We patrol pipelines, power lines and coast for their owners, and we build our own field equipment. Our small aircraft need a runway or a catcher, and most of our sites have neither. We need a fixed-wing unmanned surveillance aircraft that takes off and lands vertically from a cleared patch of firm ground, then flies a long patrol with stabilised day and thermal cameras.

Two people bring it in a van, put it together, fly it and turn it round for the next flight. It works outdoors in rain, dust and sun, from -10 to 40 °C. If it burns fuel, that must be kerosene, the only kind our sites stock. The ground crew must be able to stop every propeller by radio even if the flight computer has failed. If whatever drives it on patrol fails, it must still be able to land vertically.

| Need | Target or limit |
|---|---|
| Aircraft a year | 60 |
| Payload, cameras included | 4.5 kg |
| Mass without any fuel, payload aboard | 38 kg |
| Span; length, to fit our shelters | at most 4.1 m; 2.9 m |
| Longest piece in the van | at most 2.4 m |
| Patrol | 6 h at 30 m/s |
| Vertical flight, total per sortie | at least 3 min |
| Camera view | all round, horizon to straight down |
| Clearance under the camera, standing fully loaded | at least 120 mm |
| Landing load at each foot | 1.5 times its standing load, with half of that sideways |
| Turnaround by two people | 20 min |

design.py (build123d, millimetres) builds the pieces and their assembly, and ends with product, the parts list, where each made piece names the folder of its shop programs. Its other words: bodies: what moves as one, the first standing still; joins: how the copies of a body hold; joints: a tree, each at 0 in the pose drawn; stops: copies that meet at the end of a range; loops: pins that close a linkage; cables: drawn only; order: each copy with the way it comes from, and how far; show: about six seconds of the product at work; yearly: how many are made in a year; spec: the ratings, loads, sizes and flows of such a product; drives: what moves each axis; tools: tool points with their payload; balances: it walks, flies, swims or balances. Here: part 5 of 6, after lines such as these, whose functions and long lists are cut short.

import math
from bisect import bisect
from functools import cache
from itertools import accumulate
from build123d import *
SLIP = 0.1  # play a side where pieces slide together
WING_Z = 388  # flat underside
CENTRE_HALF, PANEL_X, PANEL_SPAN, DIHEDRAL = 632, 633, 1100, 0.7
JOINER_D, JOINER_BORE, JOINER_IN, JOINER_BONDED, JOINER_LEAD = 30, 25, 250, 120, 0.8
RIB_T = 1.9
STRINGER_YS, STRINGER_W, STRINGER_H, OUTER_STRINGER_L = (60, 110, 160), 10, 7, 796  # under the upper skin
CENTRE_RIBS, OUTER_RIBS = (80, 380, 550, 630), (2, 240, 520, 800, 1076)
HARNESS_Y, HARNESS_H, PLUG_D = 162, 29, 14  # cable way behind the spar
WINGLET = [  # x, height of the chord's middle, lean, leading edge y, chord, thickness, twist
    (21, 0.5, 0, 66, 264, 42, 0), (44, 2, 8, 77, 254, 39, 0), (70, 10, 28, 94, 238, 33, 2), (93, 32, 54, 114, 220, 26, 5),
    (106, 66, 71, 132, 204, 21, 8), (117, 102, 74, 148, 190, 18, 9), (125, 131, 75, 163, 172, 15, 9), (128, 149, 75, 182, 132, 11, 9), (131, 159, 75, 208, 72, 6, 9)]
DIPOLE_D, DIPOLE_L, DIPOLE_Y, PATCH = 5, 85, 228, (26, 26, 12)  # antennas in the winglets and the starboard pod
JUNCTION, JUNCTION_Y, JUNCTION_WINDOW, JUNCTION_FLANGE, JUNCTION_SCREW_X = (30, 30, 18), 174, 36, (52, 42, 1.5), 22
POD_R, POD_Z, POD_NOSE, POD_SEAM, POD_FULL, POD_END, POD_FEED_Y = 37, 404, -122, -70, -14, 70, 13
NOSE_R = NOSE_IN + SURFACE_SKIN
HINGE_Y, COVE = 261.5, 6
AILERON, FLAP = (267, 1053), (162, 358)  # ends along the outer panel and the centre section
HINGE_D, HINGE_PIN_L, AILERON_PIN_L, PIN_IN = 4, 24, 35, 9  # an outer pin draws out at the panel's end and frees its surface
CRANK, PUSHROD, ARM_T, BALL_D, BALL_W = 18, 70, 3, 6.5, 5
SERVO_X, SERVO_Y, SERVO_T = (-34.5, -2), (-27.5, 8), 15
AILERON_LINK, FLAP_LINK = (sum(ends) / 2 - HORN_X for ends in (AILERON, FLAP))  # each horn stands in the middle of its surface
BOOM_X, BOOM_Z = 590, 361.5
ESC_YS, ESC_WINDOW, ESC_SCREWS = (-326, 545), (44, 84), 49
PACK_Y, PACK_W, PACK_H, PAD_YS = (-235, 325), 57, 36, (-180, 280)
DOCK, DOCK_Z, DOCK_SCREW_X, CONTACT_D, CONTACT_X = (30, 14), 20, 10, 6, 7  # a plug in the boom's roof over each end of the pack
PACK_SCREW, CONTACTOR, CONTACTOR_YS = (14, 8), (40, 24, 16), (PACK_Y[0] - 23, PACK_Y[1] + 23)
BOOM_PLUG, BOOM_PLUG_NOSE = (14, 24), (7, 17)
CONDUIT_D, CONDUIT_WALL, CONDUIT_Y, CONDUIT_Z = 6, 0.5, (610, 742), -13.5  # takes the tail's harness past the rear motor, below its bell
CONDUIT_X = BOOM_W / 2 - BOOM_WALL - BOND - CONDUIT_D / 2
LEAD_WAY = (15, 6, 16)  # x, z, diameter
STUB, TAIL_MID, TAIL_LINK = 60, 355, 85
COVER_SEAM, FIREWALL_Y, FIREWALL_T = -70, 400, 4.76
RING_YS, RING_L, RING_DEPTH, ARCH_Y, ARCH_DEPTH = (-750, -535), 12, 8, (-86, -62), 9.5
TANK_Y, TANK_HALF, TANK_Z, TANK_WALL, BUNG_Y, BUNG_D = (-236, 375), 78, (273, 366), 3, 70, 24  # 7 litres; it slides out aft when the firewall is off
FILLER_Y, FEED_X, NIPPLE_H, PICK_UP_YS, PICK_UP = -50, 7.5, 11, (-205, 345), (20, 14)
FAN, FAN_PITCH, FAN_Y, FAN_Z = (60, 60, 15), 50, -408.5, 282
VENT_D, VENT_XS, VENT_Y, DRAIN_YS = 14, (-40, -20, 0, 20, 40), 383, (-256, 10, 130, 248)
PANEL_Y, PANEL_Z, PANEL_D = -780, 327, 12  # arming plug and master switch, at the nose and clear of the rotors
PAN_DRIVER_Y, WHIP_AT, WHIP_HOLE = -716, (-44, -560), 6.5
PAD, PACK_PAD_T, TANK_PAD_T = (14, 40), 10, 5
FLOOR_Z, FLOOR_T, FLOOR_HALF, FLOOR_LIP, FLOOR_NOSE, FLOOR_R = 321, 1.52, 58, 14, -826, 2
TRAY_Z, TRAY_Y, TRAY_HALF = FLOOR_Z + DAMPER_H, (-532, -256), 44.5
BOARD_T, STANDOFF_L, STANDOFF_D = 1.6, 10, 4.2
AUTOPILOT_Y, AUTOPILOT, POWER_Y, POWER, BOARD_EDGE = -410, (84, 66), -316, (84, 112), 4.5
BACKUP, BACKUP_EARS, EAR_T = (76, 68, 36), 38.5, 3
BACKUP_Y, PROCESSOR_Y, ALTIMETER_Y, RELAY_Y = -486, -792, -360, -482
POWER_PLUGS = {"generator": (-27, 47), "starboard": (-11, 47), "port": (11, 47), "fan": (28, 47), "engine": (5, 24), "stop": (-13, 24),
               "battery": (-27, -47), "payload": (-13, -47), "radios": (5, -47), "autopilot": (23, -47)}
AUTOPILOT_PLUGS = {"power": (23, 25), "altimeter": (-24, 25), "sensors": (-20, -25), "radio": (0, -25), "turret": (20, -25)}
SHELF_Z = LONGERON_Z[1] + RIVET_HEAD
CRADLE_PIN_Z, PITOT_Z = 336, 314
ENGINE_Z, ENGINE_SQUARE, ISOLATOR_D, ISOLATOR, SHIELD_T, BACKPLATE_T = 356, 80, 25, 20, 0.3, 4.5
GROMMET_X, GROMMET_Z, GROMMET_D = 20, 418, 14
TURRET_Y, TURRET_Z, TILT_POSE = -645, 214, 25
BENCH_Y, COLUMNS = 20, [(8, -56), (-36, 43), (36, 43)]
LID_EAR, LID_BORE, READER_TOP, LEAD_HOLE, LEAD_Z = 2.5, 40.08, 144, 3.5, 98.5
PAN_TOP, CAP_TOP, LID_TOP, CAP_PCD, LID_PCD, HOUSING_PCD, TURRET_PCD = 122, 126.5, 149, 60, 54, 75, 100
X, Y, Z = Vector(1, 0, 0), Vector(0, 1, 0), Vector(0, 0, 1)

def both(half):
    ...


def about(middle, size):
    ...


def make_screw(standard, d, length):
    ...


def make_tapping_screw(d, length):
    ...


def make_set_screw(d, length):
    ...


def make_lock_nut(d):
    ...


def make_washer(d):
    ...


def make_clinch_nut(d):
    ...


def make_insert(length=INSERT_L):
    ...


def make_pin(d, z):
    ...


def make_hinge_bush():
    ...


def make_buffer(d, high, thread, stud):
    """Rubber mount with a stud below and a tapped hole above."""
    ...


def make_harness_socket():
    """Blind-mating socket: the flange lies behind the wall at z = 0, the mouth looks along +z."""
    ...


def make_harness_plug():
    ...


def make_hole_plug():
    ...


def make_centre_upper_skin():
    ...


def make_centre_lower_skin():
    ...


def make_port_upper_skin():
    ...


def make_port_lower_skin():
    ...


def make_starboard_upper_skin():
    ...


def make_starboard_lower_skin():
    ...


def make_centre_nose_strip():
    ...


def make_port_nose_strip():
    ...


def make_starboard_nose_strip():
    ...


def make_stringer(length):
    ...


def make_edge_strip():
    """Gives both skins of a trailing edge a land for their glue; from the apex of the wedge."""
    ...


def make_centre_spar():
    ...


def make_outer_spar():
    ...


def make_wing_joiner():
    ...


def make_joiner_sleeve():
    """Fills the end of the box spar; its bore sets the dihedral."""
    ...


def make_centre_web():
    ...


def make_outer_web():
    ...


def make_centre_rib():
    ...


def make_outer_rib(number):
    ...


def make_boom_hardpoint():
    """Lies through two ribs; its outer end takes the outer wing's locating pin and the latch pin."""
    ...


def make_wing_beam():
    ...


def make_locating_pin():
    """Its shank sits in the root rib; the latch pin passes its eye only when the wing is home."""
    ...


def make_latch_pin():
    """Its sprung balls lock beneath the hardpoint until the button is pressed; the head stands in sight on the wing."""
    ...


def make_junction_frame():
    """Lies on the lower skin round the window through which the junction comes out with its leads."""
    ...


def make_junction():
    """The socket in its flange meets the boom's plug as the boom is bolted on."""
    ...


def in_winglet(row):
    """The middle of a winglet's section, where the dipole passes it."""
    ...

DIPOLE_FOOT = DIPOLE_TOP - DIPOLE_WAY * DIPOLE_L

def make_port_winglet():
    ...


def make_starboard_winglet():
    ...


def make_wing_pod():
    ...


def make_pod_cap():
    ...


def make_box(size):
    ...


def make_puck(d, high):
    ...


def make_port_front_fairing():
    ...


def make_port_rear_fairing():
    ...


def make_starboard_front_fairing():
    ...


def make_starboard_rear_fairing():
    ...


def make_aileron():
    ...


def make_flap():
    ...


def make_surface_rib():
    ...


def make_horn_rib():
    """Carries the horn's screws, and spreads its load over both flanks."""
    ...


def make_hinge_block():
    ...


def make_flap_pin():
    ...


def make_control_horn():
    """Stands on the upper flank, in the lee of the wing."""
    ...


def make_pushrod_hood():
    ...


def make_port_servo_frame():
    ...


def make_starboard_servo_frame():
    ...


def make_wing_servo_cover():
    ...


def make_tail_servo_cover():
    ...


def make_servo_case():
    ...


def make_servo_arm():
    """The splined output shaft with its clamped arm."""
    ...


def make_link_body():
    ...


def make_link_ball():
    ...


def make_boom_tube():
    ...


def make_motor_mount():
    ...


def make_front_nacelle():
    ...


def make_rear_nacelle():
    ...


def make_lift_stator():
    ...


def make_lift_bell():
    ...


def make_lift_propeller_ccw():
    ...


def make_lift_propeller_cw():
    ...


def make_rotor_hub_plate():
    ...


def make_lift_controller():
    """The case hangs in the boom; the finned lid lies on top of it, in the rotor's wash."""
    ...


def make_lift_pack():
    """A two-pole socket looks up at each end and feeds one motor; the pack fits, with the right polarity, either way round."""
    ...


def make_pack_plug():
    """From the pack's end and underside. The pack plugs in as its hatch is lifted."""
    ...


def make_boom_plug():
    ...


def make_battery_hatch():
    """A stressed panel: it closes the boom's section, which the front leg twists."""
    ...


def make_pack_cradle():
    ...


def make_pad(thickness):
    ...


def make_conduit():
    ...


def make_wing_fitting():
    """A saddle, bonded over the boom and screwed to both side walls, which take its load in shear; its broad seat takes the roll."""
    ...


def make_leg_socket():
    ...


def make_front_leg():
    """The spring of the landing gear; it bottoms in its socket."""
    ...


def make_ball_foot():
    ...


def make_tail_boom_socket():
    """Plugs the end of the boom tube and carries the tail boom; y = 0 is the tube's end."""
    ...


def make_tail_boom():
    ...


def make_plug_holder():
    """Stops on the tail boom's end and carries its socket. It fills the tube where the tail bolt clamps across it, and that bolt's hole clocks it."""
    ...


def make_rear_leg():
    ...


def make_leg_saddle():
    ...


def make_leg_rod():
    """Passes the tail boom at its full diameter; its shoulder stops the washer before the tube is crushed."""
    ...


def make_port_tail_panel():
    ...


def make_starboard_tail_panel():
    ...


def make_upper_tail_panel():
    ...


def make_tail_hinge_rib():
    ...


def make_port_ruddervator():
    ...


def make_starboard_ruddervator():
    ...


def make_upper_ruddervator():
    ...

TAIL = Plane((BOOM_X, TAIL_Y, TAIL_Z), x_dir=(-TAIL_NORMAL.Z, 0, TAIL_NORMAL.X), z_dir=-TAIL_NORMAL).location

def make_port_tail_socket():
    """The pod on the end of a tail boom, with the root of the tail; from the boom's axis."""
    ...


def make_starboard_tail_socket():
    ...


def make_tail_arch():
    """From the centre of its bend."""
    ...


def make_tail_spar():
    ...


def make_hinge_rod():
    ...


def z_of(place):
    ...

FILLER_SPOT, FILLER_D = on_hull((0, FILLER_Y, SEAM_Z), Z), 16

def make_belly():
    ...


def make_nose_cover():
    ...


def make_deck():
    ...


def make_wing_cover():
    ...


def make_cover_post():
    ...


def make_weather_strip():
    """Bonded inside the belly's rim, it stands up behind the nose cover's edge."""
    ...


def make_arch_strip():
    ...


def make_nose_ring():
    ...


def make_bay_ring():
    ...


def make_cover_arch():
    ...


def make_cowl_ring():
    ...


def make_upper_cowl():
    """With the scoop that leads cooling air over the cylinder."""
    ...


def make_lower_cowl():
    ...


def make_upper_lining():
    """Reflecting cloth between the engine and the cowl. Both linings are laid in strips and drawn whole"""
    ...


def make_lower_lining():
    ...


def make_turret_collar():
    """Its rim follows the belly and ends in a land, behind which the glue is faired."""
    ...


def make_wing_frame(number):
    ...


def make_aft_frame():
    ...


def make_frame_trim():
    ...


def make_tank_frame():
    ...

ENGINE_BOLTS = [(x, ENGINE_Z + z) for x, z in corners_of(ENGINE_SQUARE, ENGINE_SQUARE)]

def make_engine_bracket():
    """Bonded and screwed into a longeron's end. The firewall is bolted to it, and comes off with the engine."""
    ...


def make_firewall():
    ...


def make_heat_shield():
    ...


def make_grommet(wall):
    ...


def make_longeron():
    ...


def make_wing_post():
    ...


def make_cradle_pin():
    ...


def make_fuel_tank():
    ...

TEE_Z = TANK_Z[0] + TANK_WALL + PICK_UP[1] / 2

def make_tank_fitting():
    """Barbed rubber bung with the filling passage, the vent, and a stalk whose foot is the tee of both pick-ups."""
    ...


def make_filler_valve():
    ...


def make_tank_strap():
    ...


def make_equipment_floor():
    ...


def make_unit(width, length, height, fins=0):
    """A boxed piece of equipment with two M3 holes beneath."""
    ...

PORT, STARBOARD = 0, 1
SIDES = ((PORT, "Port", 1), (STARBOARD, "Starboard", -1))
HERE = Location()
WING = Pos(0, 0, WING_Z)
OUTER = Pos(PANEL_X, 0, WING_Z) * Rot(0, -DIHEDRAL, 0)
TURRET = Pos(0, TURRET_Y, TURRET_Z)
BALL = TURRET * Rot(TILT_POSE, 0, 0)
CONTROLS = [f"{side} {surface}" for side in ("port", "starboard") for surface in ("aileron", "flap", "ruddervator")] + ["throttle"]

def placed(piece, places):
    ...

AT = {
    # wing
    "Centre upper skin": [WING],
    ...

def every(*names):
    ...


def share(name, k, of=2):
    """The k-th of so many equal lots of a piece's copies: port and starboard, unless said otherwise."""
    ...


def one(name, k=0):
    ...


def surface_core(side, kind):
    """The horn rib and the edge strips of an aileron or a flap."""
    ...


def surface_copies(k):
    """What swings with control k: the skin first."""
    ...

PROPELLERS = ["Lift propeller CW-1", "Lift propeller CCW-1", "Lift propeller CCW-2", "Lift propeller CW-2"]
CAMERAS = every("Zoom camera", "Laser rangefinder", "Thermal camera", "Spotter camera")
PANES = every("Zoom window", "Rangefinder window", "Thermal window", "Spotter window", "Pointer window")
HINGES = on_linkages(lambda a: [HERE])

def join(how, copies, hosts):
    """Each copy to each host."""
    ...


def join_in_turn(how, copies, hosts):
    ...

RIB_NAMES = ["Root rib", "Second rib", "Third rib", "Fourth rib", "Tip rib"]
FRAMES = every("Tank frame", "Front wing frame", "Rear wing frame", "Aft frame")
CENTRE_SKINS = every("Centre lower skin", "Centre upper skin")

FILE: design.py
for side, hand, _ in SIDES:
    ribs, inner = [one(name, side) for name in RIB_NAMES], share("Centre rib", side)
    skins, tube, tail_boom = every(f"{hand} lower skin", f"{hand} upper skin"), one("Boom tube", side), one("Tail boom", side)
    join("glue", every("Wing beam"), inner[0])
    join("glue", share("Boom hardpoint", side), inner[2:])
    join("glue", one("Wing socket", side), inner[-1])
    join("glue", every(f"{hand} front fairing", f"{hand} rear fairing") + [one("Wing pod", side)], CENTRE_SKINS)
    join("glue", every(*(("Light dome", "Landing light"), ("Antenna cap", "Heading antenna"))[side]), one("Wing pod", side))
    join("glue", ribs, [one("Outer spar", side), one("Outer web", side), one(f"{hand} nose strip"), *skins])
    join("glue", [one("Outer web", side), one(f"{hand} nose strip"), one("Outer edge strip", side)], skins)
    join("glue", share("Outer stringer", side), skins[1])
    join("glue", one("Wing joiner", side), one("Outer spar", side))
    join("glue", one("Wing plug", side), ribs[0])
    join("glue", one("Radio antenna", side), one(f"{hand} winglet"))
    for kind, host in enumerate((skins, CENTRE_SKINS)):
        n, k = 2 * side + kind, 3 * side + kind
        join("glue", share("Surface rib", n, 4) + surface_core(side, kind) + [one("Control horn", n)], surface_copies(k)[0])
        join("press", one("Horn insert", k), one("Control horn", n))
        join("glue", share("Hinge block", n, 4), host)
        join("press", one("Hinge insert", n), one("Hinge block", 2 * n + 1))
        join("glue", one(f"{hand} servo frame", kind), host[0])
        join("glue", one("Pushrod hood", n), host[1])
    join("glue", [copy for name in ("Motor mount", "Battery pad", "Wing fitting", "Front nacelle", "Rear nacelle", "Tail boom socket", "Boom plug", "Conduit") for copy in share(name, side)], tube)
    join("press", share("Controller nut", side) + share("Hatch nut", side) + share("Hatch end nut", side) + share("Fitting nut", side), tube)
    join("glue", share("Battery cradle", side), one("Battery hatch", side))
    join("press", share("Battery plug", side), one("Lift battery", side))
    join("glue", one("Ball foot", side), one("Front leg", side))
    join("glue", [one("Tail boom socket", side), one("Plug holder", side), one("Leg saddle", side)], tail_boom)
    join("glue", one("Boom end socket", side), one("Plug holder", side))
    join("glue", one("Leg rod", side), one("Rear leg", side))
    tail = [one(f"{hand} tail socket"), one(f"{hand} tail panel"), one("Tail hinge rib", side), one("Upper tail panel", side), "Tail arch-1"]
    halves = surface_copies(3 * side + 2)[:2]
    join_in_turn("glue", tail, tail[1:])
    join("glue", one("Tail spar", side), tail)
    join("glue", one("Hinge rod", side), [tail[0], tail[-1]])
    join("glue", one("Tail plug", side), tail[0])
    join("glue", *halves)
    join("press", one("Horn insert", 3 * side + 2), halves[0])
    join_in_turn("press", share("Ruddervator bush", side), [half for half in halves for _ in range(2)])
join("glue", FRAMES + every("Bay ring", "Cover arch"), every("Longeron", "Belly"))
join("glue", every("Nose ring", "Hatch ring", "Turret collar", "Arming plug", "Master switch"), "Belly-1")
join("glue", "Weather strip-1", every("Belly", "Cover arch", "Nose ring", "Bay ring"))
join("glue", "Arch strip-1", "Cover arch-1")
join_in_turn("glue", every("Frame trim"), FRAMES[1:])
join_in_turn("glue", every("Engine bracket"), every("Longeron"))
join("glue", FRAMES[1:] + every("Cover arch", "Filler valve"), "Deck-1")
join_in_turn("glue", every("Wing post"), ["Longeron-1"] * 2 + ["Longeron-2"] * 2)
join_in_turn("press", every("Cover insert", "Cradle insert"), ["Nose ring-1"] * 2 + ["Bay ring-1"] * 2 + ["Hatch ring-1"] * 2 + ["Cover arch-1"] * 4)
join("press", every("Cowl insert"), "Cowl ring-1")
join("press", every("Floor nut", "Payload nut"), "Equipment floor-1")
join("press", every("Standoff", "Tray nut"), "Avionics tray-1")
join_in_turn("crimp", every("Shelf nut"), ["Longeron-1"] * 4 + ["Longeron-2"] * 4)
join_in_turn("press", every("Payload hatch insert"), ["Bay ring-1"] * 2 + ["Hatch ring-1"] * 2)
join("linked", "Exhaust wrap-1", "Engine-1")  # tape wound on the muffler; its locking wire is not drawn
join_in_turn("glue", every("Upper lining", "Lower lining"), every("Upper cowl", "Lower cowl"))
join("press", "Tank fitting-1", "Fuel tank-1")
join("rests", every("Fuel pick-up"), "Fuel tank-1")  # their stiff nylon lines keep them at the tank's ends
join("glue", every("Equipment floor", "Tank end pad"), "Tank frame-1")
join("glue", "Relay antenna-1", "Equipment floor-1")
join("glue", "Pitot tube-1", "Nose ring-1")
join_in_turn("glue", every("Tank pad"), ["Longeron-1"] * 2 + ["Longeron-2"] * 2)
join("tie", every("Tank strap"), every("Fuel tank", "Longeron"))
join_in_turn("glue", every("Pan stator", "Pan magnet rotor", "Encoder ring", "Encoder reader", "Slip ring body", "Tilt stator", "Tilt magnet rotor"),
             ["Pan housing-1", "Pan shaft-1", "Pan shaft-1", "Trunnion-1", "Pan lid-1", "Tilt hub-1", "Pan lid-1", "Tilt hub-2", "Trunnion-2"])
join("press", "Slip ring sleeve-1", every("Slip ring rotor", "Pan shaft"))
join_in_turn("glue", every("Lower pan bearing outer ring", "Upper pan bearing outer ring", "Tilt bearing outer ring", "Lower pan bearing inner ring"), every("Pan housing", "Pan cap", "Tilt hub", "Pan shaft"))
join_in_turn("glue", every("Upper pan bearing inner ring", "Tilt bearing inner ring"), every("Pan shaft", "Trunnion"))
join_in_turn("press", every("Breather bung", "Cable bung"), every("Trunnion"))
join("glue", PANES + ["Laser pointer-1"], "Front ball shell-1")
join("press", every("Ball insert"), "Front ball shell-1")


# ---------------------------------------------------------------- order of assembly

def put(copies, way=None, travel=0):
    step = {"put": [copies] if isinstance(copies, str) else copies}
    return step if way is None else step | {"from": way, "travel": travel}


def led(copies, *moves):
    return put(copies) | {"path": list(moves)}


def place_of(copy):
    name, _, number = copy.rpartition("-")
    return AT[name.partition(",")[0]][int(number) - 1]


def driven(copies, travel=30):
    """Screws, nuts, inserts and bushes, each along its own axis."""
    lots = {}
    for copy in copies:
        lots.setdefault(tuple(round(v, 5) + 0.0 for v in z_of(place_of(copy))), []).append(copy)
    return [put(lot, way, travel) for way, lot in lots.items()]


def built(name, steps, way, travel):
    """A group that is built aside and then put in."""
    return [{"group": name, "steps": steps}, put("@" + name, way, travel)]


def servo_steps(k):
    """The servo, its cover and its pushrod."""
    side, kind = divmod(k, 3)
    down, out = -z_of(HINGES[k]), z_of(AT["Link screw"][2 * k])
    ends = [[one("Link body", n), one("Link ball", n)] for n in (2 * k, 2 * k + 1)]

    def link(*moves):
        name = f"{CONTROLS[k]} link"
        return [{"group": name, "steps": [put(one("Pushrod", k)), put(ends[0], -Y, 20), put(ends[1], Y, 20)]}, led("@" + name, *moves)]

    def cover(copy):
        return [put(copy, down, 40), *driven(share("Servo cover screw", k, 6))]

    steps, screws = [put([one("Servo case", k), one("Servo arm", k)], down, 80)], share("Link screw", k, 7)
    if CONTROLS[k] == "throttle":
        return steps + driven(every("Throttle servo screw")) + link(out * 15) + driven(screws, 12)
    steps += driven(share("Servo screw", k, 6))
    if kind == 2:
        return steps + cover(one("Tail servo cover", side)) + link(out * 15) + driven(screws, 12)
    return steps + link(down * 2.3, Y * 110) + [led(screw, out * 12, way * 60) for screw, way in zip(screws, (down, -down))] + cover(one("Wing servo cover", 2 * side + kind))


def surface_steps(side, kind):
    n, k = 2 * side + kind, 3 * side + kind
    bushes, up = share("Hinge bush", n, 4), z_of(HINGES[k])
    steps = [put(surface_copies(k)[0]), put(surface_core(side, kind), z_of(place_of(bushes[1])), AILERON[1] - AILERON[0]),
             *[put(rib, z_of(place_of(bush)), 30) for rib, bush in zip(share("Surface rib", n, 4), bushes)], *driven(bushes),
             put(one("Control horn", n), up, 30), *driven(share("Horn screw", n, 4)), *driven([one("Horn insert", k)], 10)]
    inner, outer = share("Hinge block", n, 4)
    return [*built(f"{CONTROLS[k]} hinge", [put(outer), *driven([one("Hinge insert", n)])], up, 80),
            put([inner, one(f"{SIDES[side][1]} servo frame", kind)], up, 80), *built(f"{CONTROLS[k]} surface", steps, up, 80),
            *driven([one("Hinge pin", n)]), *driven([one(("Aileron pin", "Flap pin")[kind], side)], 300), *driven([one("Hinge set screw", n)])]


def centre_wing_steps():
    steps = [put("Centre spar-1"), put(every("Centre rib"), Z, 70), put(every("Wing beam"), X, 750), put("Centre web-1", Y, 40), put("Centre nose strip-1", -Y, 30)]
    for side, _, sign in SIDES:
        steps += [put(one("Joiner sleeve", side), X * sign, 270), put(share("Boom hardpoint", side), X * sign, 100)]
        steps += driven(share("Rib grommet", side)[:3], 10)
    steps += [put("Centre lower skin-1", -Z, 60), put(every("Pin guide", "Centre edge strip"), Z, 60), put(every("Junction frame"), Z, 60),
              *[led(one("Wing socket", side), X * -sign * 10, Z * 60) for side, _, sign in SIDES], *surface_steps(PORT, 1), *surface_steps(STARBOARD, 1),
              *built("centre top", [put("Centre upper skin-1"), put(every("Centre stringer"), -Z, 60)], Z, 80), put(every("Pushrod hood")[1::2], Z, 30),
              put(every("Harness junction"), -Z, 40), *driven(every("Junction screw"))]
    for side, hand, _ in SIDES:
        steps += [put(one(f"{hand} front fairing"), -Y, 160), put(one(f"{hand} rear fairing"), Y, 260), *servo_steps(3 * side + 1)]
    return steps + [put(every("Wing pod"), -Y, 80), put(every("Landing light", "Heading antenna"), -Y, 40), put(every("Light dome", "Antenna cap"), -Y, 60), put(every("Cover post"), Z, 60)]


def outer_wing_steps(side, hand):
    frame = AT[f"{hand} lower skin"][0]
    out, up = z_of(AT["Outer spar"][side]), z_of(frame)
    return [put(one("Outer spar", side)), put(one("Wing joiner", side), -out, 140), *[put(one(name, side), out, PANEL_SPAN) for name in RIB_NAMES],
            put(one("Locating pin", side), -out, 30), *driven([one("Pin washer", side)]), *driven([one("Pin nut", side)]), put(one("Wing plug", side), out, 30), put(one("Outer web", side), Y, 40),
            *driven(share("Rib grommet", side)[3:], 10), put(one(f"{hand} nose strip"), -Y, 90), put(one(f"{hand} lower skin"), -up, 60), put(one("Outer edge strip", side), up, 60),
            *surface_steps(side, 0), *built(f"{hand} top", [put(one(f"{hand} upper skin")), put(share("Outer stringer", side), -up, 60)], up, 80),
            put(one("Pushrod hood", 2 * side), up, 30), *servo_steps(3 * side),
            *built(f"{hand} wing tip", [put(one(f"{hand} winglet")), *driven([one("Radio antenna", side)], DIPOLE_L + 20)], out, 40), *driven(share("Winglet screw", side))]


def boom_steps(side):
    mine = lambda name: share(name, side)
    mounts, leg = mine("Motor mount"), z_of(AT["Front leg"][side])
    return [put(mine("Boom tube")), *[led(nut, -Z * 8, Y * way * 20, Z * 40) for nut, way in zip(mine("Controller nut"), (1, -1, 1, -1))],
            *[led(nut, Z * 5, Y * 30, -Z * 30) for nut in mine("Hatch end nut")],
            *[led(nut, z_of(place_of(nut)) * 20, -Z * 40) for nut in mine("Hatch nut") + mine("Fitting nut")], put(mine("Wing fitting"), Z, 40), *driven(mine("Fitting screw")),
            *[led(contactor, -Z * 5, Y * way * 30, -Z * 50) for contactor, way in zip(mine("Lift contactor"), (1, -1))], *driven(mine("Contactor screw")),
            put(mine("Battery plug"), -Z, 60), *driven(mine("Battery plug screw")), put(mine("Boom plug"), Z, 30), put(mine("Conduit"), Y, 200),
            put(mine("Battery pad"), -Z, 60), put(mine("Leg socket"), -Y, 180), *driven(mine("Leg socket screw")), put(mine("Front leg"), leg, 60), *driven(mine("Leg clamp screw")),
            put(mine("Ball foot"), leg, 30), put(mounts[0], -Y, 90), put(mounts[1], Y, 140), put(mine("Tail boom socket"), Y, 50), put(mine("Front nacelle"), -Y, 130),
            put(mine("Rear nacelle"), Y, 260), *driven(mine("Tail boom socket screw")), put(mine("Tail boom"), Y, 130), put(mine("Leg saddle"), Y, 480),
            *built(f"rear leg {side + 1}", [put(mine("Rear leg")), put(mine("Leg rod"), Z, 160)], -Z, 130), *driven(mine("Leg washer")), *driven(mine("Leg nut")),
            *built(f"boom end {side + 1}", [put(mine("Plug holder")), led(mine("Boom end socket"), -Y * 10, Z * 40)], Y, 80),
            *[put([stator, bell], Z, 70) for stator, bell in zip(mine("Lift motor stator"), mine("Lift motor bell"))], *driven(mine("Motor screw")),
            put(mine("Lift controller"), Z, 40), *driven(mine("Controller screw"))]


def tail_steps():
    steps = [put("Tail arch-1")]
    for side, hand, _ in SIDES:
        down, bushes, k = -z_of(AT["Tail spar"][side]), share("Ruddervator bush", side), 3 * side + 2
        steps += [put([one("Tail spar", side), one("Hinge rod", side)], down, 40), put(one("Upper tail panel", side), down, 660),
                  *built(f"{hand} upper half", [put(one("Upper ruddervator", side)), *driven(bushes[2:])], down, 660), put(one("Tail hinge rib", side), down, 360),
                  put(one(f"{hand} tail panel"), down, 360),
                  *built(f"{hand} lower half", [put(one(f"{hand} ruddervator")), *driven(bushes[:2] + [one("Horn insert", k)])], down, 360), *servo_steps(k),
                  *built(f"{hand} tail root", [put(one(f"{hand} tail socket")), put(one("Tail plug", side), -Y, 180)], down, 60)]
    return steps


def turret_steps():
    aft = BALL.y_axis.direction
    steps = [put("Front ball shell-1"), put(PANES, -aft, 40), *driven(every("Ball insert")), led("Laser pointer-1", aft * 22, -z_of(BALL) * 15, aft * 50),
             *built("sensors", [put("Optical bench-1"), put("Gimbal driver-1", aft, 30), *driven(every("Driver screw")), put(CAMERAS, -aft, 30), *driven(every("Camera screw"))], aft, 90)]
    for k, way in enumerate((X, -X)):
        drive = (["Encoder reader-2", "Encoder ring-2"], ["Tilt stator-1", "Tilt magnet rotor-1"])[k]
        hub = [put(one("Tilt hub", k)), put(one("Hub seal", k), -way, 20), put([one("Tilt bearing outer ring", k), one("Tilt bearing inner ring", k)], -way, 30), put(one("Trunnion", k), -way, 40),
               put(every("Breather bung", "Cable bung")[k], -way, 20), put(drive, -way, 30)]
        steps += [*built(f"tilt hub {k + 1}", hub, way, 40), *driven(share("Hub screw", k)), put(one("Yoke arm", k), way, 20)]
    steps += [put("Ball seal-1", aft, 40), put("Rear ball shell-1", aft, 50), *driven(every("Sealing washer"), 40), *driven(every("Shell screw"), 40), *driven(every("Trunnion set screw")),
              put("Yoke bridge-1", Z, 20), *driven(every("Arm screw")), put("Pan shaft-1", Z, 20), *driven(every("Shaft screw")),
              put("Yoke cover-1", X, 90), put("Yoke cover-2", -X, 90), *driven(every("Cheek screw"))]
    return steps + [*built("pan housing", [put("Pan housing-1"), put(every("Lower pan bearing outer ring", "Lower pan bearing inner ring"), -Z, 20)], Z, 80),
                    put(every("Pan stator", "Pan magnet rotor"), Z, 70),
                    *built("pan cap", [put("Pan cap-1"), put(every("Upper pan bearing outer ring", "Upper pan bearing inner ring"), Z, 20)], Z, 40),
                    *driven(every("Cap screw", "Pan nut")), put("Encoder ring-1", Z, 20), put("Slip ring sleeve-1", Z, 30),
                    *built("pan lid", [put("Pan lid-1"), put("Encoder reader-1", -Z, 30)], Z, 40), *driven(every("Lid screw")), put(every("Slip ring body", "Slip ring rotor"), Z, 40)]

def fuselage_steps():
    shelves = [every("Navigation receiver", "Data radio", "Air data unit", "Video radio"), every("Generator regulator", "Engine controller", "Ignition cut-off", "Fuel pump")]
    firewall = [put("Firewall-1"), put("Cowl ring-1", Y, 30), *driven(every("Cowl ring screw", "Cowl insert")), put(every("Firewall grommet"), -Y, 20), put("Heat shield-1", Y, 30),
                *driven(every("Engine isolator", "Tank buffer")), *driven(every("Isolator nut", "Tank buffer nut"))]
    floor = [put("Equipment floor-1"), *driven(every("Floor nut", "Payload nut")), led("Bay ring-1", -Z * 4, Y * 320), put("Nose ring-1", -Y, 100), *driven(every("Floor screw")),
             *driven(every("Damper", "Relay antenna", "Pan driver")), *driven(every("Pan driver screw"))]
    tray = [put("Avionics tray-1"), put(every("Standoff"), -Z, 20), *driven(every("Tray nut"))]
    hatch = [put("Payload hatch-1"), put("Bay fan-1", Z, 30), *driven(every("Fan screw"))]
    steps = [put("Front wing frame-1"), put(every("Longeron"), -Y, 400), put("Rear wing frame-1", Y, 200), put("Aft frame-1", Y, 80), put(every("Frame trim")) | {"in_place": "wound"},
             put(every("Engine bracket"), Y, 60), *driven(every("Bracket screw")), put(every("Wing post"), -Z, 130), put(every("Tank pad"), -Z, 130), put("Cover arch-1", -Y, 500),
             *built("tank frame", [put("Tank frame-1"), put(every("Tank end pad"), Y, 20)], -Y, 320), *built("equipment floor", floor, -Y, 40),
             *driven(every("Cradle insert", "Shelf nut")), *[put(copy) | {"in_place": "wound"} for copy in every("Weather strip", "Arch strip")],
             *built("belly", [put("Belly-1"), put("Hatch ring-1", Z, 100)], -Z, 120),
             *driven(every("Cover insert", "Arming plug", "Master switch")),
             put("Pitot tube-1", -Y, 150), put("Turret collar-1", -Z, 60), *driven(every("Payload hatch insert")), put("Video processor-1", Z, 90), *driven(every("Processor screw"), 60),
             put(every("Altimeter", "Relay payload"), -Z, 70), *driven(every("Payload screw"), 70), *built("payload hatch", hatch, -Z, 50), *driven(every("Payload hatch screw")),
             *driven(every("Cradle pin")), *driven(every("Cradle screw")), put("Deck-1", Z, 130), *driven(every("Filler valve")),
             put("Fuel tank-1", Y, 660), put(every("Tank strap")) | {"in_place": "tied"},
             *[led(pick_up, Z * 5, Y * (BUNG_Y - y), Z * 200) for pick_up, y in zip(every("Fuel pick-up"), PICK_UP_YS)], put("Tank fitting-1", Z, 110),
             *built("firewall", firewall, Y, 40), *driven(every("Firewall bolt")),
             put(every("Engine", "Crankshaft", "Throttle lever"), Y, 60), *[led(screw, Y * 10, Z * math.copysign(90, z - ENGINE_Z)) for screw, (_, z) in zip(every("Engine screw"), ENGINE_BOLTS)],
             *servo_steps(CONTROLS.index("throttle")),
             put("Exhaust wrap-1") | {"in_place": "wound"}, *built("lower cowl", [put("Lower cowl-1"), put("Lower lining-1", Z, 100)], -Z, 100),
             *built("upper cowl", [put("Upper cowl-1"), put("Upper lining-1", -Z, 140)], Z, 140), *driven(every("Cowl screw")),
             *built("turret", turret_steps(), -Z, 130), put("Turret plate-1", Z, 120), *driven(every("Housing screw", "Turret screw")),
             {"group": "avionics tray", "steps": tray}, led("@avionics tray", Z * 3, Y * 5, Z * 130), *driven(every("Tray screw")),
             put(every("Autopilot board", "Power board"), Z, 120), *driven(every("Board screw")),
             put("Backup battery-1", Z, 120), *driven(every("Backup battery screw"), 70)]
    for k, units in enumerate(shelves):
        steps += built(f"shelf {k + 1}", [put(one("Equipment shelf", k)), put(units, Z, 20), *driven(share("Unit screw", k))], Z, 80)
    return steps + driven(every("Shelf screw"))


ORDER = fuselage_steps() + built("centre wing", centre_wing_steps(), Z, 140) + driven(every("Wing bolt"), 70)
for side, hand, _ in SIDES:
    pack = [put(one("Lift battery", side)), *[put(cradle, way, 30) for cradle, way in zip(share("Battery cradle", side), (-Y, Y))], *driven(share("Pack screw", side)),
            put(one("Battery hatch", side), -Z, 40)]
    ORDER += [*built(f"{hand} boom", boom_steps(side), -Z, 100), *driven(share("Boom bolt", side), 60), *driven(share("Key hole plug", side)),
              *built(f"{hand} outer wing", outer_wing_steps(side, hand), z_of(AT["Outer spar"][side]), JOINER_IN + 20), *driven(share("Latch pin", side), 40),
              *built(f"{hand} pack", pack, -Z, 70), *driven(share("Hatch end screw", side) + share("Hatch screw", side))]
ORDER += [*built("tail", tail_steps(), Y, 160), *driven(every("Tail bolt"), 60), *driven(every("Tail nut")), put(every("Nose cover", "Wing cover"), Z, 130),
          *driven(every("Cover screw", "Wing cover screw")), put(PROPELLERS, Z, 40), put(every("Rotor hub plate"), Z, 20), *driven(every("Rotor screw")),
          put("Pusher propeller-1", Y, 40), put("Pusher hub plate-1", Y, 20), *driven(every("Pusher screw"), 40)]


# ---------------------------------------------------------------- cables and hoses

CABLES = []
RED, BLACK, COAX, HOSE = "red silicone", "black silicone", "#8a5a2b plastic", "#d8c050 plastic"
TWIN = (RED, BLACK)  # supply and return side by side; the thin signal wires that run with them are left out


def cable(d, finish, frame, *points, body="airframe"):
    """A cable along a line of points with its corners rounded; a body's name among the points holds for those after it."""
    line = []
    for point in points:
        if isinstance(point, str):
            body = point
        else:
            line.append((body, point if isinstance(point, Vector) else (frame * Pos(*point)).position))
    runs = [b - a for (_, a), (_, b) in zip(line, line[1:])]
    ways = [run.normalized() for run in runs]
    wanted = [0, *[3.3 * d * math.tan(math.radians(a.get_angle(b)) / 2) for a, b in zip(ways, ways[1:])], 0]
    room = [min(1, (run.length - 0.2) / max(a + b, 0.01)) for run, a, b in zip(runs, wanted, wanted[1:])]
    through = [[*line[0], ways[0]]]
    for k, (on, corner) in enumerate(line[1:-1]):
        cut = max(wanted[k + 1] * min(room[k:k + 2]), 0.5)
        through += [[on, corner - ways[k] * cut, ways[k]], [on, corner + ways[k + 1] * cut, ways[k + 1]]]
    through.append([*line[-1], ways[-1]])
    if finish != TWIN:
        CABLES.append({"d": d, "finish": finish, "through": through})
        return
    sides = [Plane((0, 0, 0), z_dir=ways[0]).x_dir]
    for (*_, a), (*_, b) in zip(through, through[1:]):
        sides.append(sides[-1] - (a + b) * (sides[-1].dot(b) / (1 + a.dot(b))))
    for colour, aside in zip(TWIN, both(d / 4)):
        CABLES.append({"d": d / 2, "finish": colour, "through": [[on, point + side * aside, way] for (on, point, way), side in zip(through, sides)]})


def cable_pair(d, finish, frame, *points):
    """A port cable and its mirror image."""
    first = len(CABLES)
    cable(d, finish, frame, *points)
    for core in CABLES[first:]:
        CABLES.append(core | {"through": [[on, *(Vector(-v.X, v.Y, v.Z) for v in (point, way))] for on, point, way in core["through"]]})


def plug(name, z, aside=0):
    """From a board's connector straight up to the height z."""
    (x, y), middle = (POWER_PLUGS[name], POWER_Y) if name in POWER_PLUGS else (AUTOPILOT_PLUGS[name], AUTOPILOT_Y)
    return (x + aside, y + middle, TRAY_Z + STANDOFF_L + BOARD_T), (x + aside, y + middle, z)


def past_firewall(lane, side, rise):
    """Along the top of the tank and through a grommet."""
    z = GROMMET_Z + rise
    return (lane, -58, LANE_Z), (lane, 250, LANE_Z), (side * abs(lane), 332, LANE_Z), (side * GROMMET_X, 380, z), (side * GROMMET_X, 424, z)


UNIT_Z, COAX_H = SHELF_Z + FLOOR_T, HARNESS_H - 3.8
BOOM, LANE_Z, OVER_PACK, LIFT_LEAD = Pos(BOOM_X, 0, BOOM_Z), TANK_Z[1] + NIPPLE_H, 17.5, 6.5  # the lift leads are 8 AWG, 8.4 mm2
LEAD_Y, DRIVER_Y, PLUG_SIDE = HINGE_Y - PUSHROD - 20, BENCH_Y + RIB_T + 14, BOOM_PLUG[0] / 2 - SLIP
# lift power: from each end of the pack by its plug and contactor to a controller, and three phases to its motor
for way, end, contactor, controller in zip((-1, 1), PACK_Y, CONTACTOR_YS, ESC_YS):
    near, far = about(contactor, way * CONTACTOR[1])
    for colour, x in zip(TWIN, both(way * CONTACT_X)):
        for run in ((end, near), (far, controller - way * (ESC_WINDOW[1] - 1) / 2)):
            cable_pair(LIFT_LEAD, colour, BOOM, *[(x, y, 12) for y in run])
for x, (u, v) in zip((-6.8, 0, 6.8), ((-3.3, -1.9), (0, 3.8), (3.3, -1.9))):
    cable_pair(LIFT_LEAD, BLACK, BOOM, *[(LEAD_WAY[0] + u, y, LEAD_WAY[1] + v) for y in (-367, -422)], (x, -462, -12), (x, -479, -12))
    cable_pair(LIFT_LEAD, BLACK, BOOM, (x, 586.5, 6), (x, 615, 6), (x, 665, -12), (x, 689, -12))
# parking encoders, signals to the lift controllers, the stop loop to the contactors, and the tail's harness
cable_pair(2, TWIN, BOOM, (15, -367.5, 1), (15, -380, 0), (15, -422, 0), (14, -462, -12), (14, -482, -12))
cable_pair(2, TWIN, BOOM, (13, 586.5, 6), (13, 615, 6), (13, 665, -12), (13, 691.5, -12))
cable_pair(3, TWIN, BOOM, (-PLUG_SIDE, 169, OVER_PACK), (-31, 169, OVER_PACK), (-31, -280, OVER_PACK), (-21.5, -300, 14))
cable_pair(3, TWIN, BOOM, (-PLUG_SIDE, 174, OVER_PACK), (-33, 174, OVER_PACK), (-33, 500, OVER_PACK), (-21.5, 520, 14))
cable_pair(2, TWIN, BOOM, (PLUG_SIDE, 169, OVER_PACK), (31, 169, OVER_PACK), (31, CONTACTOR_YS[0], OVER_PACK), (CONTACTOR[0] / 2, CONTACTOR_YS[0], OVER_PACK))
cable_pair(2, TWIN, BOOM, (-PLUG_SIDE, 179, OVER_PACK), (-29.5, 179, OVER_PACK), (-29.5, CONTACTOR_YS[1], OVER_PACK), (-CONTACTOR[0] / 2, CONTACTOR_YS[1], OVER_PACK))
cable_pair(3, TWIN, BOOM, (PLUG_SIDE, 179, OVER_PACK), (31, 179, OVER_PACK), (31, 430, OVER_PACK), (CONDUIT_X, CONDUIT_Y[0] - 20, CONDUIT_Z), (CONDUIT_X, CONDUIT_Y[1] + 7, CONDUIT_Z),
           (22, 764, -4), (0, 782, 8.5), (0, 810, 8.5), (0, 900, 12.5), (10.5, 1060, 12.5), (10.5, 1160, 12.5), (0, 1380, 21.5), (0, 1434, 21.5), (0, 1449, 12.5), (0, 1456, 12.5))
cable_pair(2.5, TWIN, TAIL, (6, -39, 0), (32, -48, 0), (38, -90, 0), (TAIL_LINK - SERVO_X[1], -90, 0))
# wing: trunk, joint, flap, pod, aileron and antenna; the leads on the junction have slack for it to come out of its window
cable_pair(5, TWIN, HERE, *plug("port", LANE_Z - 1), (11, -110, LANE_Z - 1), (14.5, -70, LANE_Z), (14.5, 100, LANE_Z), (6, HARNESS_Y - 1.5, LANE_Z), (6, HARNESS_Y - 1.5, WING_Z + HARNESS_H),
           *[(BOOM_X + x, y, WING_Z + h) for x, y, h in ((-30, HARNESS_Y - 1.5, HARNESS_H), (10, HARNESS_Y - 1.5, 33), (10, 192, 33), (-10, 192, 30), (-10, 180, JUNCTION[2]))])
OVER_BOOM = WING * Pos(BOOM_X, 0, 0)
cable_pair(3, TWIN, OVER_BOOM, (-4, 180, JUNCTION[2]), (-12, 174, 26), (-12, 164, 26), (CENTRE_RIBS[-1] - 14.9 - BOOM_X, 164, HARNESS_H))
cable_pair(3, TWIN, OVER_BOOM, (-8, 189, 12), (-8, 203, 12), (-27, 203, 14), (-27, HARNESS_Y + 3, HARNESS_H),
           *[(x - BOOM_X, y, h) for x, y, h in ((365, HARNESS_Y + 3, HARNESS_H), (FLAP_LINK + 45, LEAD_Y, NOSE_R), (FLAP_LINK + SERVO_X[1], LEAD_Y, NOSE_R))])
cable_pair(2.5, TWIN, OVER_BOOM, (-15, 170, 12), (-25, 170, 12), (-25, 148, 12), (0, 148, 14), (0, 148, 43), (0, 95, 43), (0, POD_FEED_Y, 32), (0, POD_FEED_Y, 1), (0, -30, 1), (0, -55, 16), (0, POD_SEAM - 4, 16))
cable_pair(3, TWIN, OUTER, (15.9, HARNESS_Y + 2, HARNESS_H), (540, HARNESS_Y + 2, HARNESS_H), (595, LEAD_Y, NOSE_R), (AILERON_LINK + SERVO_X[0], LEAD_Y, NOSE_R))
cable_pair(2.5, COAX, OUTER, (15.9, HARNESS_Y - 2, HARNESS_H), (1090, HARNESS_Y - 2, HARNESS_H),
           *[tuple(point + X * PANEL_SPAN) for point in (in_winglet(WINGLET[1]) - Y * 20, *map(in_winglet, WINGLET[2:4]), DIPOLE_FOOT)])
cable_pair(2.5, COAX, HERE, (35, -398, 396), (35, -380, 396), (35, -340, LANE_Z + 4), (35, -225, LANE_Z + 4), (35, -200, LANE_Z), (35, 50, LANE_Z), (35, 80, LANE_Z + 6),
           (4, 135, LANE_Z + 6), (1.5, 150, LANE_Z + 6), (1.5, HARNESS_Y + 5, LANE_Z + 6), (1.5, HARNESS_Y + 5, WING_Z + COAX_H), (30, HARNESS_Y + 5, WING_Z + COAX_H),
           (60, HARNESS_Y + 1, WING_Z + COAX_H), (CENTRE_RIBS[-1] - 14.9, HARNESS_Y + 1, WING_Z + COAX_H))
# generator, engine and fuel
cable(5, TWIN, HERE, *plug("generator", 402), (-27, -232, 402))
cable(5, BLACK, HERE, (-29, -212, UNIT_Z), (-30, -196, 375), *past_firewall(-30, -1, -2.3), (-17, 442, 394.4))
cable(4, TWIN, HERE, *plug("engine", 397), (20, -245, 397), (20, -224, 397))
cable(3, TWIN, HERE, (10, -180, 397), (10, -169.8, 397), (-10, -169.8, 397), (-10, -166, 397))
cable(3, TWIN, HERE, (-3, -138, 392), (3, -138, 392))
cable(4, TWIN, HERE, (-28, -110, 399), (-28, -95, 399), *past_firewall(-24, -1, 2.8), (-14, 452, 450), (0, 478, 452), (0, 497.3, 452))
cable(3, TWIN, HERE, (-18, -110, 399), (-18, -95, 399), *past_firewall(-19.5, 1, 3), (44, 432, 410), (68, 436, 378), (68, 450, 364), (59, 456, 364))
for y, way in zip(PICK_UP_YS, (-1, 1)):
    cable(5, HOSE, HERE, (FEED_X, BUNG_Y + 3 * way, TEE_Z), (0, y - way * PICK_UP[0] / 2, TEE_Z))
cable(5, HOSE, HERE, (FEED_X, BUNG_Y - 11, LANE_Z), (FEED_X, -60, LANE_Z), (17, -94, 407.5), (17, -112, 407.5))
cable(4, HOSE, HERE, (0, BUNG_Y + 11, LANE_Z), (0, 100, LANE_Z), (0, 130, 370), (0, 190, 370), (0, 220, LANE_Z), (0, 345, LANE_Z), (VENT_XS[3], VENT_Y, LANE_Z), (VENT_XS[3], VENT_Y, 262))  # vent, overboard
cable(5, HOSE, HERE, (40, -116, 404.5), (40, -98, 404.5), *past_firewall(30, 1, -2.3), (48, 444, 398), (68, 466, 372), (66, 484, 336), (42, 512, 328), (42, 531.9, 347.6))
cable(8, HOSE, HERE, (0, BUNG_Y - 11, LANE_Z), (0, FILLER_Y, LANE_Z), (FILLER_SPOT * Pos(0, 0, -18)).position)
# avionics and payload
cable(4, TWIN, HERE, *plug("battery", 364), (-66, -363, 364), (-66, -450, 340), (-52, -520, 340), (-52, -700, 340), (-52, -740, PANEL_Z + 2.2), (-52, PANEL_Y + 8, PANEL_Z + 2.2))
cable(4, TWIN, HERE, (-52, PANEL_Y + 4, PANEL_Z - 2.2), (-53, -520, PANEL_Z - 2.2), (-50, -495, 330), (-48, -490, 352), (-BACKUP[0] / 2, -490, 352))
cable(2, TWIN, HERE, (39, -224, 397), (39, -290, 397), (41, -305, 365), (64, -345, 360), (64, -400, 345), (52, -450, 338), (52, -500, PANEL_Z), (52, PANEL_Y + 7.5, PANEL_Z))
cable(2, TWIN, HERE, *plug("fan", 364), (50, -269, 364), (50, -305, 327), (0, -320, 327), (0, -320, 300), (45, -345, 300), (45, FAN_Y, 290), (FAN[0] / 2, FAN_Y, 290))
cable(2.5, COAX, HERE, (*WHIP_AT, FLOOR_Z - 8), (*WHIP_AT, 300), (WHIP_AT[0], RELAY_Y - 40, 300))
cable(3, TWIN, HERE, *plug("autopilot", 366), *plug("power", 366)[::-1])
cable(3, TWIN, HERE, *plug("radios", 402, 2), (20, -398, 402))
cable(3, TWIN, HERE, *plug("radios", 402, -2), (-20, -398, 402))
cable(4, TWIN, HERE, *plug("payload", 379), (-3, -410, 379), (-3, -545, 379), (-30, -590, 385), (-30, -720, 370), (-18, -761, 360))
cable(3, TWIN, HERE, *plug("radio", 362), (-22, -422, 378), (-22, -422, UNIT_Z))
cable(3, TWIN, HERE, *plug("sensors", 379), (-27, -478, 379), (-27, -494, UNIT_Z))
cable(3, TWIN, HERE, (-3, -492, 396), (3, -492, 396))
cable(3, TWIN, HERE, *plug("altimeter", 363), (-51, -385, 363), (-51, -385, 328), (0, -400, 328), (0, -400, 305), (0, ALTIMETER_Y - 15, 305))
cable(3, TWIN, HERE, *plug("turret", 379), (20, -545, 379), (34, -590, 383), (34, -720, 366), (24, -761, 358))
cable(3, COAX, HERE, (14, -761, 368), (26, -720, 380), (26, -590, 400), (24, -540, 409), (24, -458, 409))
cable(3, TWIN, HERE, (-26, -761, 345), (-40, -720, 350), (-40, -602, 355), (-8, -566, 352), (-8, -566, 298), (-8, RELAY_Y - 40, 298))
cable(3, HOSE, HERE, (0, RING_YS[0] + RING_L / 2, PITOT_Z), (0, -725, PITOT_Z), (48, -695, 311), (48, -590, 309), (8, -566, 309), (8, -566, 396), (24, -514, 396))
# turret: to the slip ring and the pan drive, through the yoke, and inside the ball
cable(3, TWIN, TURRET, (0, -116, 156), (0, -55, 168), (0, -4, 168), (0, -4, LID_TOP + 2))
cable(3, TWIN, TURRET, (0, -116, 114), (0, PAN_DRIVER_Y - TURRET_Y - 15, 114))
cable(2.5, TWIN, TURRET, (0, -23.4, LEAD_Z), (0, -35, LEAD_Z), (0, -35, 111.5), (0, PAN_DRIVER_Y - TURRET_Y + 15, 111.5))
cable(2, TWIN, TURRET, (0, 16, READER_TOP), (0, 16, 158.5), (14, 3, 158.5), (14, PAN_DRIVER_Y - TURRET_Y, 150), (14, PAN_DRIVER_Y - TURRET_Y, 119))
cable(2.5, TWIN, TURRET, (0, 0, LID_TOP - 20), (0, 0, 77), (-49, 0, 77), (-69.6, 0, 47), (-69.6, 0, 0), (-57, 0, 0), "turret tilt", (-30, 0, 0),
      *[(BALL * Pos(-8, y, 5)).position for y in (0, DRIVER_Y)], body="turret pan")
for lead in ([(-4, DRIVER_Y, 10), (-4, 8, 10), (-4, 8, 17)], [(-4, DRIVER_Y, 2), (-4, 10, 2), (-4, 10, -6)], [(2.5, DRIVER_Y, 6.5), (2.5, 8, 6.5), (17, 8, 6.5)],
             [(0.5, DRIVER_Y, 3), (0.5, 12, 3), (9, 2, -5), (9, 2, -32), (16, 2, -32)], [(-4, 42, 27), (-4, 36, 51), (-4, 15, 60), (-4, -1.5, 61)],
             [(-12, DRIVER_Y, 8), (-12, 13.5, 8), (-38.9, 13.5, 8)], [(0, DRIVER_Y, 10), (0, 12, 10), (10, 2, 11), (20, 0, 20), (45.5, 0, 17)]):
    cable(2, TWIN, BALL, *lead, body="turret tilt")
# stop loop: its own supply to the stop receiver
cable(3, TWIN, HERE, *plug("stop", 403), (10, -250, 403), (10, -224, 403))

if __name__ == "__main__":
    assembly = Compound(children=[
        *placed(make_centre_upper_skin(), AT["Centre upper skin"]),  # Centre upper skin
        *placed(make_centre_lower_skin(), AT["Centre lower skin"]),  # Centre lower skin
        *placed(make_port_upper_skin(), AT["Port upper skin"]),  # Port upper skin
        *placed(make_port_lower_skin(), AT["Port lower skin"]),  # Port lower skin
        *placed(make_starboard_upper_skin(), AT["Starboard upper skin"]),  # Starboard upper skin
        *placed(make_starboard_lower_skin(), AT["Starboard lower skin"]),  # Starboard lower skin
        *placed(make_centre_nose_strip(), AT["Centre nose strip"]),  # Centre nose strip
        *placed(make_port_nose_strip(), AT["Port nose strip"]),  # Port nose strip
        *placed(make_starboard_nose_strip(), AT["Starboard nose strip"]),  # Starboard nose strip
        *placed(make_stringer(2 * CENTRE_HALF), AT["Centre stringer"]),  # Centre stringer
        *placed(make_stringer(OUTER_STRINGER_L), AT["Outer stringer"]),  # Outer stringer
        *placed(make_edge_strip(), AT["Centre edge strip"]),  # Centre edge strip
        *placed(make_edge_strip(), AT["Outer edge strip"]),  # Outer edge strip
        *placed(make_centre_spar(), AT["Centre spar"]),  # Centre spar
        *placed(make_outer_spar(), AT["Outer spar"]),  # Outer spar
        *placed(make_wing_joiner(), AT["Wing joiner"]),  # Wing joiner
        *placed(make_joiner_sleeve(), AT["Joiner sleeve"]),  # Joiner sleeve
        *placed(make_centre_web(), AT["Centre web"]),  # Centre web
        *placed(make_outer_web(), AT["Outer web"]),  # Outer web
        *placed(make_centre_rib(), AT["Centre rib"]),  # Centre rib
        *placed(make_outer_rib(0), AT["Root rib"]),  # Root rib
        *placed(make_outer_rib(1), AT["Second rib"]),  # Second rib
        *placed(make_outer_rib(2), AT["Third rib"]),  # Third rib
        *placed(make_outer_rib(3), AT["Fourth rib"]),  # Fourth rib
        *placed(make_outer_rib(4), AT["Tip rib"]),  # Tip rib
        *placed(make_boom_hardpoint(), AT["Boom hardpoint"]),  # Boom hardpoint
        *placed(make_wing_beam(), AT["Wing beam"]),  # Wing beam
        *placed(make_locating_pin(), AT["Locating pin"]),  # Locating pin
        *placed(make_washer(6), AT["Pin washer"]),  # Pin washer
        *placed(make_lock_nut(6), AT["Pin nut"]),  # Pin nut
        *placed(make_latch_pin(), AT["Latch pin"]),  # Latch pin
        *placed(make_screw("ISO4762", 6, 25), AT["Wing bolt"]),  # Wing bolt, nylon patch
        *placed(make_screw("ISO4762", 6, 25), AT["Boom bolt"]),  # Boom bolt, nylon patch
        *placed(make_hole_plug(), AT["Key hole plug"]),  # Key hole plug
        *placed(make_port_winglet(), AT["Port winglet"]),  # Port winglet
        *placed(make_starboard_winglet(), AT["Starboard winglet"]),  # Starboard winglet
        *placed(make_tapping_screw(2.9, 9.5), AT["Winglet screw"]),  # Winglet screw
        *placed(make_pin(DIPOLE_D, (0, DIPOLE_L)), AT["Radio antenna"]),  # Radio antenna
        *placed(make_port_front_fairing(), AT["Port front fairing"]),  # Port front fairing
        *placed(make_port_rear_fairing(), AT["Port rear fairing"]),  # Port rear fairing
        *placed(make_starboard_front_fairing(), AT["Starboard front fairing"]),  # Starboard front fairing
        *placed(make_starboard_rear_fairing(), AT["Starboard rear fairing"]),  # Starboard rear fairing
        *placed(make_wing_pod(), AT["Wing pod"]),  # Wing pod
        *placed(make_pod_cap(), AT["Light dome"]),  # Light dome
        *placed(make_pod_cap(), AT["Antenna cap"]),  # Antenna cap
        *placed(make_puck(32, 18), AT["Landing light"]),  # Landing light
        *placed(make_box(PATCH), AT["Heading antenna"]),  # Heading antenna
        *placed(make_junction_frame(), AT["Junction frame"]),  # Junction frame
        *placed(make_junction(), AT["Harness junction"]),  # Harness junction
        *placed(make_tapping_screw(2.2, 6.5), AT["Junction screw"]),  # Junction screw
        *placed(make_grommet(RIB_T), AT["Rib grommet"]),  # Rib grommet
        *placed(make_harness_socket(), AT["Wing socket"]),  # Wing socket
        *placed(make_harness_plug(), AT["Wing plug"]),  # Wing plug
        *placed(make_aileron(), AT["Aileron"]),  # Aileron
        *placed(make_flap(), AT["Flap"]),  # Flap
        *placed(make_surface_rib(), AT["Surface rib"]),  # Surface rib
        *placed(make_horn_rib(), AT["Horn rib"]),  # Horn rib
        *placed(make_edge_strip(), AT["Surface edge strip"]),  # Surface edge strip
        *placed(make_hinge_bush(), AT["Hinge bush"]),  # Hinge bush
        *placed(make_pin(HINGE_D, (0, HINGE_PIN_L)), AT["Hinge pin"]),  # Hinge pin
        *placed(make_pin(HINGE_D, (0, AILERON_PIN_L)), AT["Aileron pin"]),  # Aileron pin
        *placed(make_flap_pin(), AT["Flap pin"]),  # Flap pin
        *placed(make_insert(), AT["Hinge insert"]),  # Hinge insert
        *placed(make_set_screw(3, 8), AT["Hinge set screw"]),  # Hinge set screw, thread lock
        *placed(make_hinge_block(), AT["Hinge block"]),  # Hinge block
        *placed(make_hinge_block(), AT["Pin guide"]),  # Pin guide
        *placed(make_control_horn(), AT["Control horn"]),  # Control horn
        *placed(make_tapping_screw(2.2, 6.5), AT["Horn screw"]),  # Horn screw
        *placed(make_pushrod_hood(), AT["Pushrod hood"]),  # Pushrod hood
        *placed(make_insert(), AT["Horn insert"]),  # Horn insert
        *placed(make_port_servo_frame(), AT["Port servo frame"]),  # Port servo frame
        *placed(make_starboard_servo_frame(), AT["Starboard servo frame"]),  # Starboard servo frame
        *placed(make_wing_servo_cover(), AT["Wing servo cover"]),  # Wing servo cover
        *placed(make_tail_servo_cover(), AT["Tail servo cover"]),  # Tail servo cover
        *placed(make_tapping_screw(2.2, 6.5), AT["Servo cover screw"]),  # Servo cover screw
        *placed(make_servo_case(), AT["Servo case"]),  # Servo case
        *placed(make_servo_arm(), AT["Servo arm"]),  # Servo arm
        *placed(make_tapping_screw(2.2, 6.5), AT["Servo screw"]),  # Servo screw
        *placed(make_screw("ISO4762", 2, 6), AT["Throttle servo screw"]),  # Throttle servo screw, thread lock
        *placed(make_link_body(), AT["Link body"]),  # Link body
        *placed(make_link_ball(), AT["Link ball"]),  # Link ball
        *placed(make_screw("ISO7380", 3, 8), AT["Link screw"]),  # Link screw, thread lock
        *placed(make_pin(3, (20 - PUSHROD, 0)), AT["Pushrod"]),  # Pushrod, thread lock
        *placed(make_boom_tube(), AT["Boom tube"]),  # Boom tube
        *placed(make_front_nacelle(), AT["Front nacelle"]),  # Front nacelle
        *placed(make_rear_nacelle(), AT["Rear nacelle"]),  # Rear nacelle
        *placed(make_motor_mount(), AT["Motor mount"]),  # Motor mount
        *placed(make_lift_stator(), AT["Lift motor stator"]),  # Lift motor stator
        *placed(make_lift_bell(), AT["Lift motor bell"]),  # Lift motor bell
        *placed(make_screw("ISO7380", 4, 12), AT["Motor screw"]),  # Motor screw, thread lock
        *placed(make_lift_propeller_ccw(), AT["Lift propeller CCW"]),  # Lift propeller CCW
        *placed(make_lift_propeller_cw(), AT["Lift propeller CW"]),  # Lift propeller CW
        *placed(make_rotor_hub_plate(), AT["Rotor hub plate"]),  # Rotor hub plate
        *placed(make_screw("ISO4762", 4, 20), AT["Rotor screw"]),  # Rotor screw, thread lock
        *placed(make_lift_controller(), AT["Lift controller"]),  # Lift controller
        *placed(make_clinch_nut(3), AT["Controller nut"]),  # Controller nut
        *placed(make_screw("ISO7380", 3, 8), AT["Controller screw"]),  # Controller screw, thread lock
        *placed(make_lift_pack(), AT["Lift battery"]),  # Lift battery
        *placed(make_pack_plug(), AT["Battery plug"]),  # Battery plug
        *placed(make_screw("ISO7380", 3, 8), AT["Battery plug screw"]),  # Battery plug screw, nylon patch
        *placed(make_unit(*CONTACTOR), AT["Lift contactor"]),  # Lift contactor
        *placed(make_screw("ISO7380", 3, 8), AT["Contactor screw"]),  # Contactor screw, thread lock
        *placed(make_battery_hatch(), AT["Battery hatch"]),  # Battery hatch
        *placed(make_pack_cradle(), AT["Battery cradle"]),  # Battery cradle
        *placed(make_screw("ISO7380", 3, 8), AT["Pack screw"]),  # Pack screw, nylon patch
        *placed(make_pad(PACK_PAD_T), AT["Battery pad"]),  # Battery pad
        *placed(make_clinch_nut(4), AT["Hatch nut"]),  # Hatch nut
        *placed(make_clinch_nut(4), AT["Hatch end nut"]),  # Hatch end nut
        *placed(make_screw("ISO7380", 4, 6), AT["Hatch screw"]),  # Hatch screw, nylon patch
        *placed(make_screw("ISO7380", 4, 6), AT["Hatch end screw"]),  # Hatch end screw, nylon patch
        *placed(make_boom_plug(), AT["Boom plug"]),  # Boom plug
        *placed(make_conduit(), AT["Conduit"]),  # Conduit
        *placed(make_wing_fitting(), AT["Wing fitting"]),  # Wing fitting
        *placed(make_clinch_nut(4), AT["Fitting nut"]),  # Fitting nut
        *placed(make_screw("ISO7380", 4, 8), AT["Fitting screw"]),  # Fitting screw, thread lock
        *placed(make_leg_socket(), AT["Leg socket"]),  # Leg socket
        *placed(make_screw("ISO7380", 4, 8), AT["Leg socket screw"]),  # Leg socket screw, thread lock
        *placed(make_set_screw(5, 6), AT["Leg clamp screw"]),  # Leg clamp screw, thread lock
        *placed(make_front_leg(), AT["Front leg"]),  # Front leg
        *placed(make_ball_foot(), AT["Ball foot"]),  # Ball foot
        *placed(make_tail_boom_socket(), AT["Tail boom socket"]),  # Tail boom socket
        *placed(make_screw("ISO7380", 4, 8), AT["Tail boom socket screw"]),  # Tail boom socket screw, thread lock
        *placed(make_tail_boom(), AT["Tail boom"]),  # Tail boom
        *placed(make_plug_holder(), AT["Plug holder"]),  # Plug holder
        *placed(make_harness_socket(), AT["Boom end socket"]),  # Boom end socket
        *placed(make_leg_saddle(), AT["Leg saddle"]),  # Leg saddle
        *placed(make_rear_leg(), AT["Rear leg"]),  # Rear leg
        *placed(make_leg_rod(), AT["Leg rod"]),  # Leg rod
        *placed(make_washer(8), AT["Leg washer"]),  # Leg washer
        *placed(make_lock_nut(8), AT["Leg nut"]),  # Leg nut
        *placed(make_port_tail_socket(), AT["Port tail socket"]),  # Port tail socket
        *placed(make_starboard_tail_socket(), AT["Starboard tail socket"]),  # Starboard tail socket
        *placed(make_harness_plug(), AT["Tail plug"]),  # Tail plug
        *placed(make_screw("ISO4762", 4, 45), AT["Tail bolt"]),  # Tail bolt
        *placed(make_lock_nut(4), AT["Tail nut"]),  # Tail nut
        *placed(make_port_tail_panel(), AT["Port tail panel"]),  # Port tail panel
        *placed(make_starboard_tail_panel(), AT["Starboard tail panel"]),  # Starboard tail panel
        *placed(make_upper_tail_panel(), AT["Upper tail panel"]),  # Upper tail panel
        *placed(make_tail_arch(), AT["Tail arch"]),  # Tail arch
        *placed(make_tail_spar(), AT["Tail spar"]),  # Tail spar
        *placed(make_hinge_rod(), AT["Hinge rod"]),  # Hinge rod
        *placed(make_tail_hinge_rib(), AT["Tail hinge rib"]),  # Tail hinge rib
        *placed(make_port_ruddervator(), AT["Port ruddervator"]),  # Port ruddervator
        *placed(make_starboard_ruddervator(), AT["Starboard ruddervator"]),  # Starboard ruddervator
        *placed(make_upper_ruddervator(), AT["Upper ruddervator"]),  # Upper ruddervator
        *placed(make_hinge_bush(), AT["Ruddervator bush"]),  # Ruddervator bush
        *placed(make_belly(), AT["Belly"]),  # Belly
        *placed(make_nose_cover(), AT["Nose cover"]),  # Nose cover
        *placed(make_weather_strip(), AT["Weather strip"]),  # Weather strip
        *placed(make_arch_strip(), AT["Arch strip"]),  # Arch strip
        *placed(make_deck(), AT["Deck"]),  # Deck
        *placed(make_wing_cover(), AT["Wing cover"]),  # Wing cover
        *placed(make_cover_post(), AT["Cover post"]),  # Cover post
        *placed(make_screw("ISO7380", 3, 6), AT["Wing cover screw"]),  # Wing cover screw, nylon patch
        *placed(make_nose_ring(), AT["Nose ring"]),  # Nose ring
        *placed(make_bay_ring(), AT["Bay ring"]),  # Bay ring
        *placed(make_cover_arch(), AT["Cover arch"]),  # Cover arch
        *placed(make_insert(), AT["Cover insert"]),  # Cover insert
        *placed(make_screw("ISO7380", 3, 6), AT["Cover screw"]),  # Cover screw, nylon patch
        *placed(make_insert(6), AT["Cradle insert"]),  # Cradle insert
        *placed(make_cradle_pin(), AT["Cradle pin"]),  # Cradle pin
        *placed(make_screw("ISO4762", 3, 10), AT["Cradle screw"]),  # Cradle screw, nylon patch
        *placed(make_cowl_ring(), AT["Cowl ring"]),  # Cowl ring
        *placed(make_tapping_screw(2.9, 13), AT["Cowl ring screw"]),  # Cowl ring screw
        *placed(make_insert(), AT["Cowl insert"]),  # Cowl insert
        *placed(make_screw("ISO7380", 3, 6), AT["Cowl screw"]),  # Cowl screw, nylon patch
        *placed(make_upper_cowl(), AT["Upper cowl"]),  # Upper cowl
        *placed(make_lower_cowl(), AT["Lower cowl"]),  # Lower cowl

        *placed(make_upper_lining(), AT["Upper lining"]),  # Upper lining
        *placed(make_lower_lining(), AT["Lower lining"]),  # Lower lining
        *placed(make_turret_collar(), AT["Turret collar"]),  # Turret collar
        *placed(make_tank_frame(), AT["Tank frame"]),  # Tank frame
        *placed(make_wing_frame(0), AT["Front wing frame"]),  # Front wing frame
        *placed(make_wing_frame(1), AT["Rear wing frame"]),  # Rear wing frame
        *placed(make_aft_frame(), AT["Aft frame"]),  # Aft frame
        *placed(make_frame_trim(), AT["Frame trim"]),  # Frame trim
        *placed(make_engine_bracket(), AT["Engine bracket"]),  # Engine bracket
        *placed(make_screw("ISO7380", 4, 12), AT["Bracket screw"]),  # Bracket screw, thread lock
        *placed(make_firewall(), AT["Firewall"]),  # Firewall
        *placed(make_screw("ISO4762", 6, 16), AT["Firewall bolt"]),  # Firewall bolt, thread lock
        *placed(make_heat_shield(), AT["Heat shield"]),  # Heat shield
        *placed(make_grommet(FIREWALL_T), AT["Firewall grommet"]),  # Firewall grommet
        *placed(make_longeron(), AT["Longeron"]),  # Longeron
        *placed(make_wing_post(), AT["Wing post"]),  # Wing post
        *placed(make_fuel_tank(), AT["Fuel tank"]),  # Fuel tank
        *placed(make_tank_fitting(), AT["Tank fitting"]),  # Tank fitting
        *placed(make_puck(*PICK_UP), AT["Fuel pick-up"]),  # Fuel pick-up
        *placed(make_filler_valve(), AT["Filler valve"]),  # Filler valve
        *placed(make_pad(TANK_PAD_T), AT["Tank pad"]),  # Tank pad
        *placed(make_pad(PACK_PAD_T), AT["Tank end pad"]),  # Tank end pad
        *placed(make_buffer(ISOLATOR_D, ISOLATOR, 6, 18), AT["Tank buffer"]),  # Tank buffer
        *placed(make_lock_nut(6), AT["Tank buffer nut"]),  # Tank buffer nut
        *placed(make_tank_strap(), AT["Tank strap"]),  # Tank strap
        *placed(make_equipment_floor(), AT["Equipment floor"]),  # Equipment floor
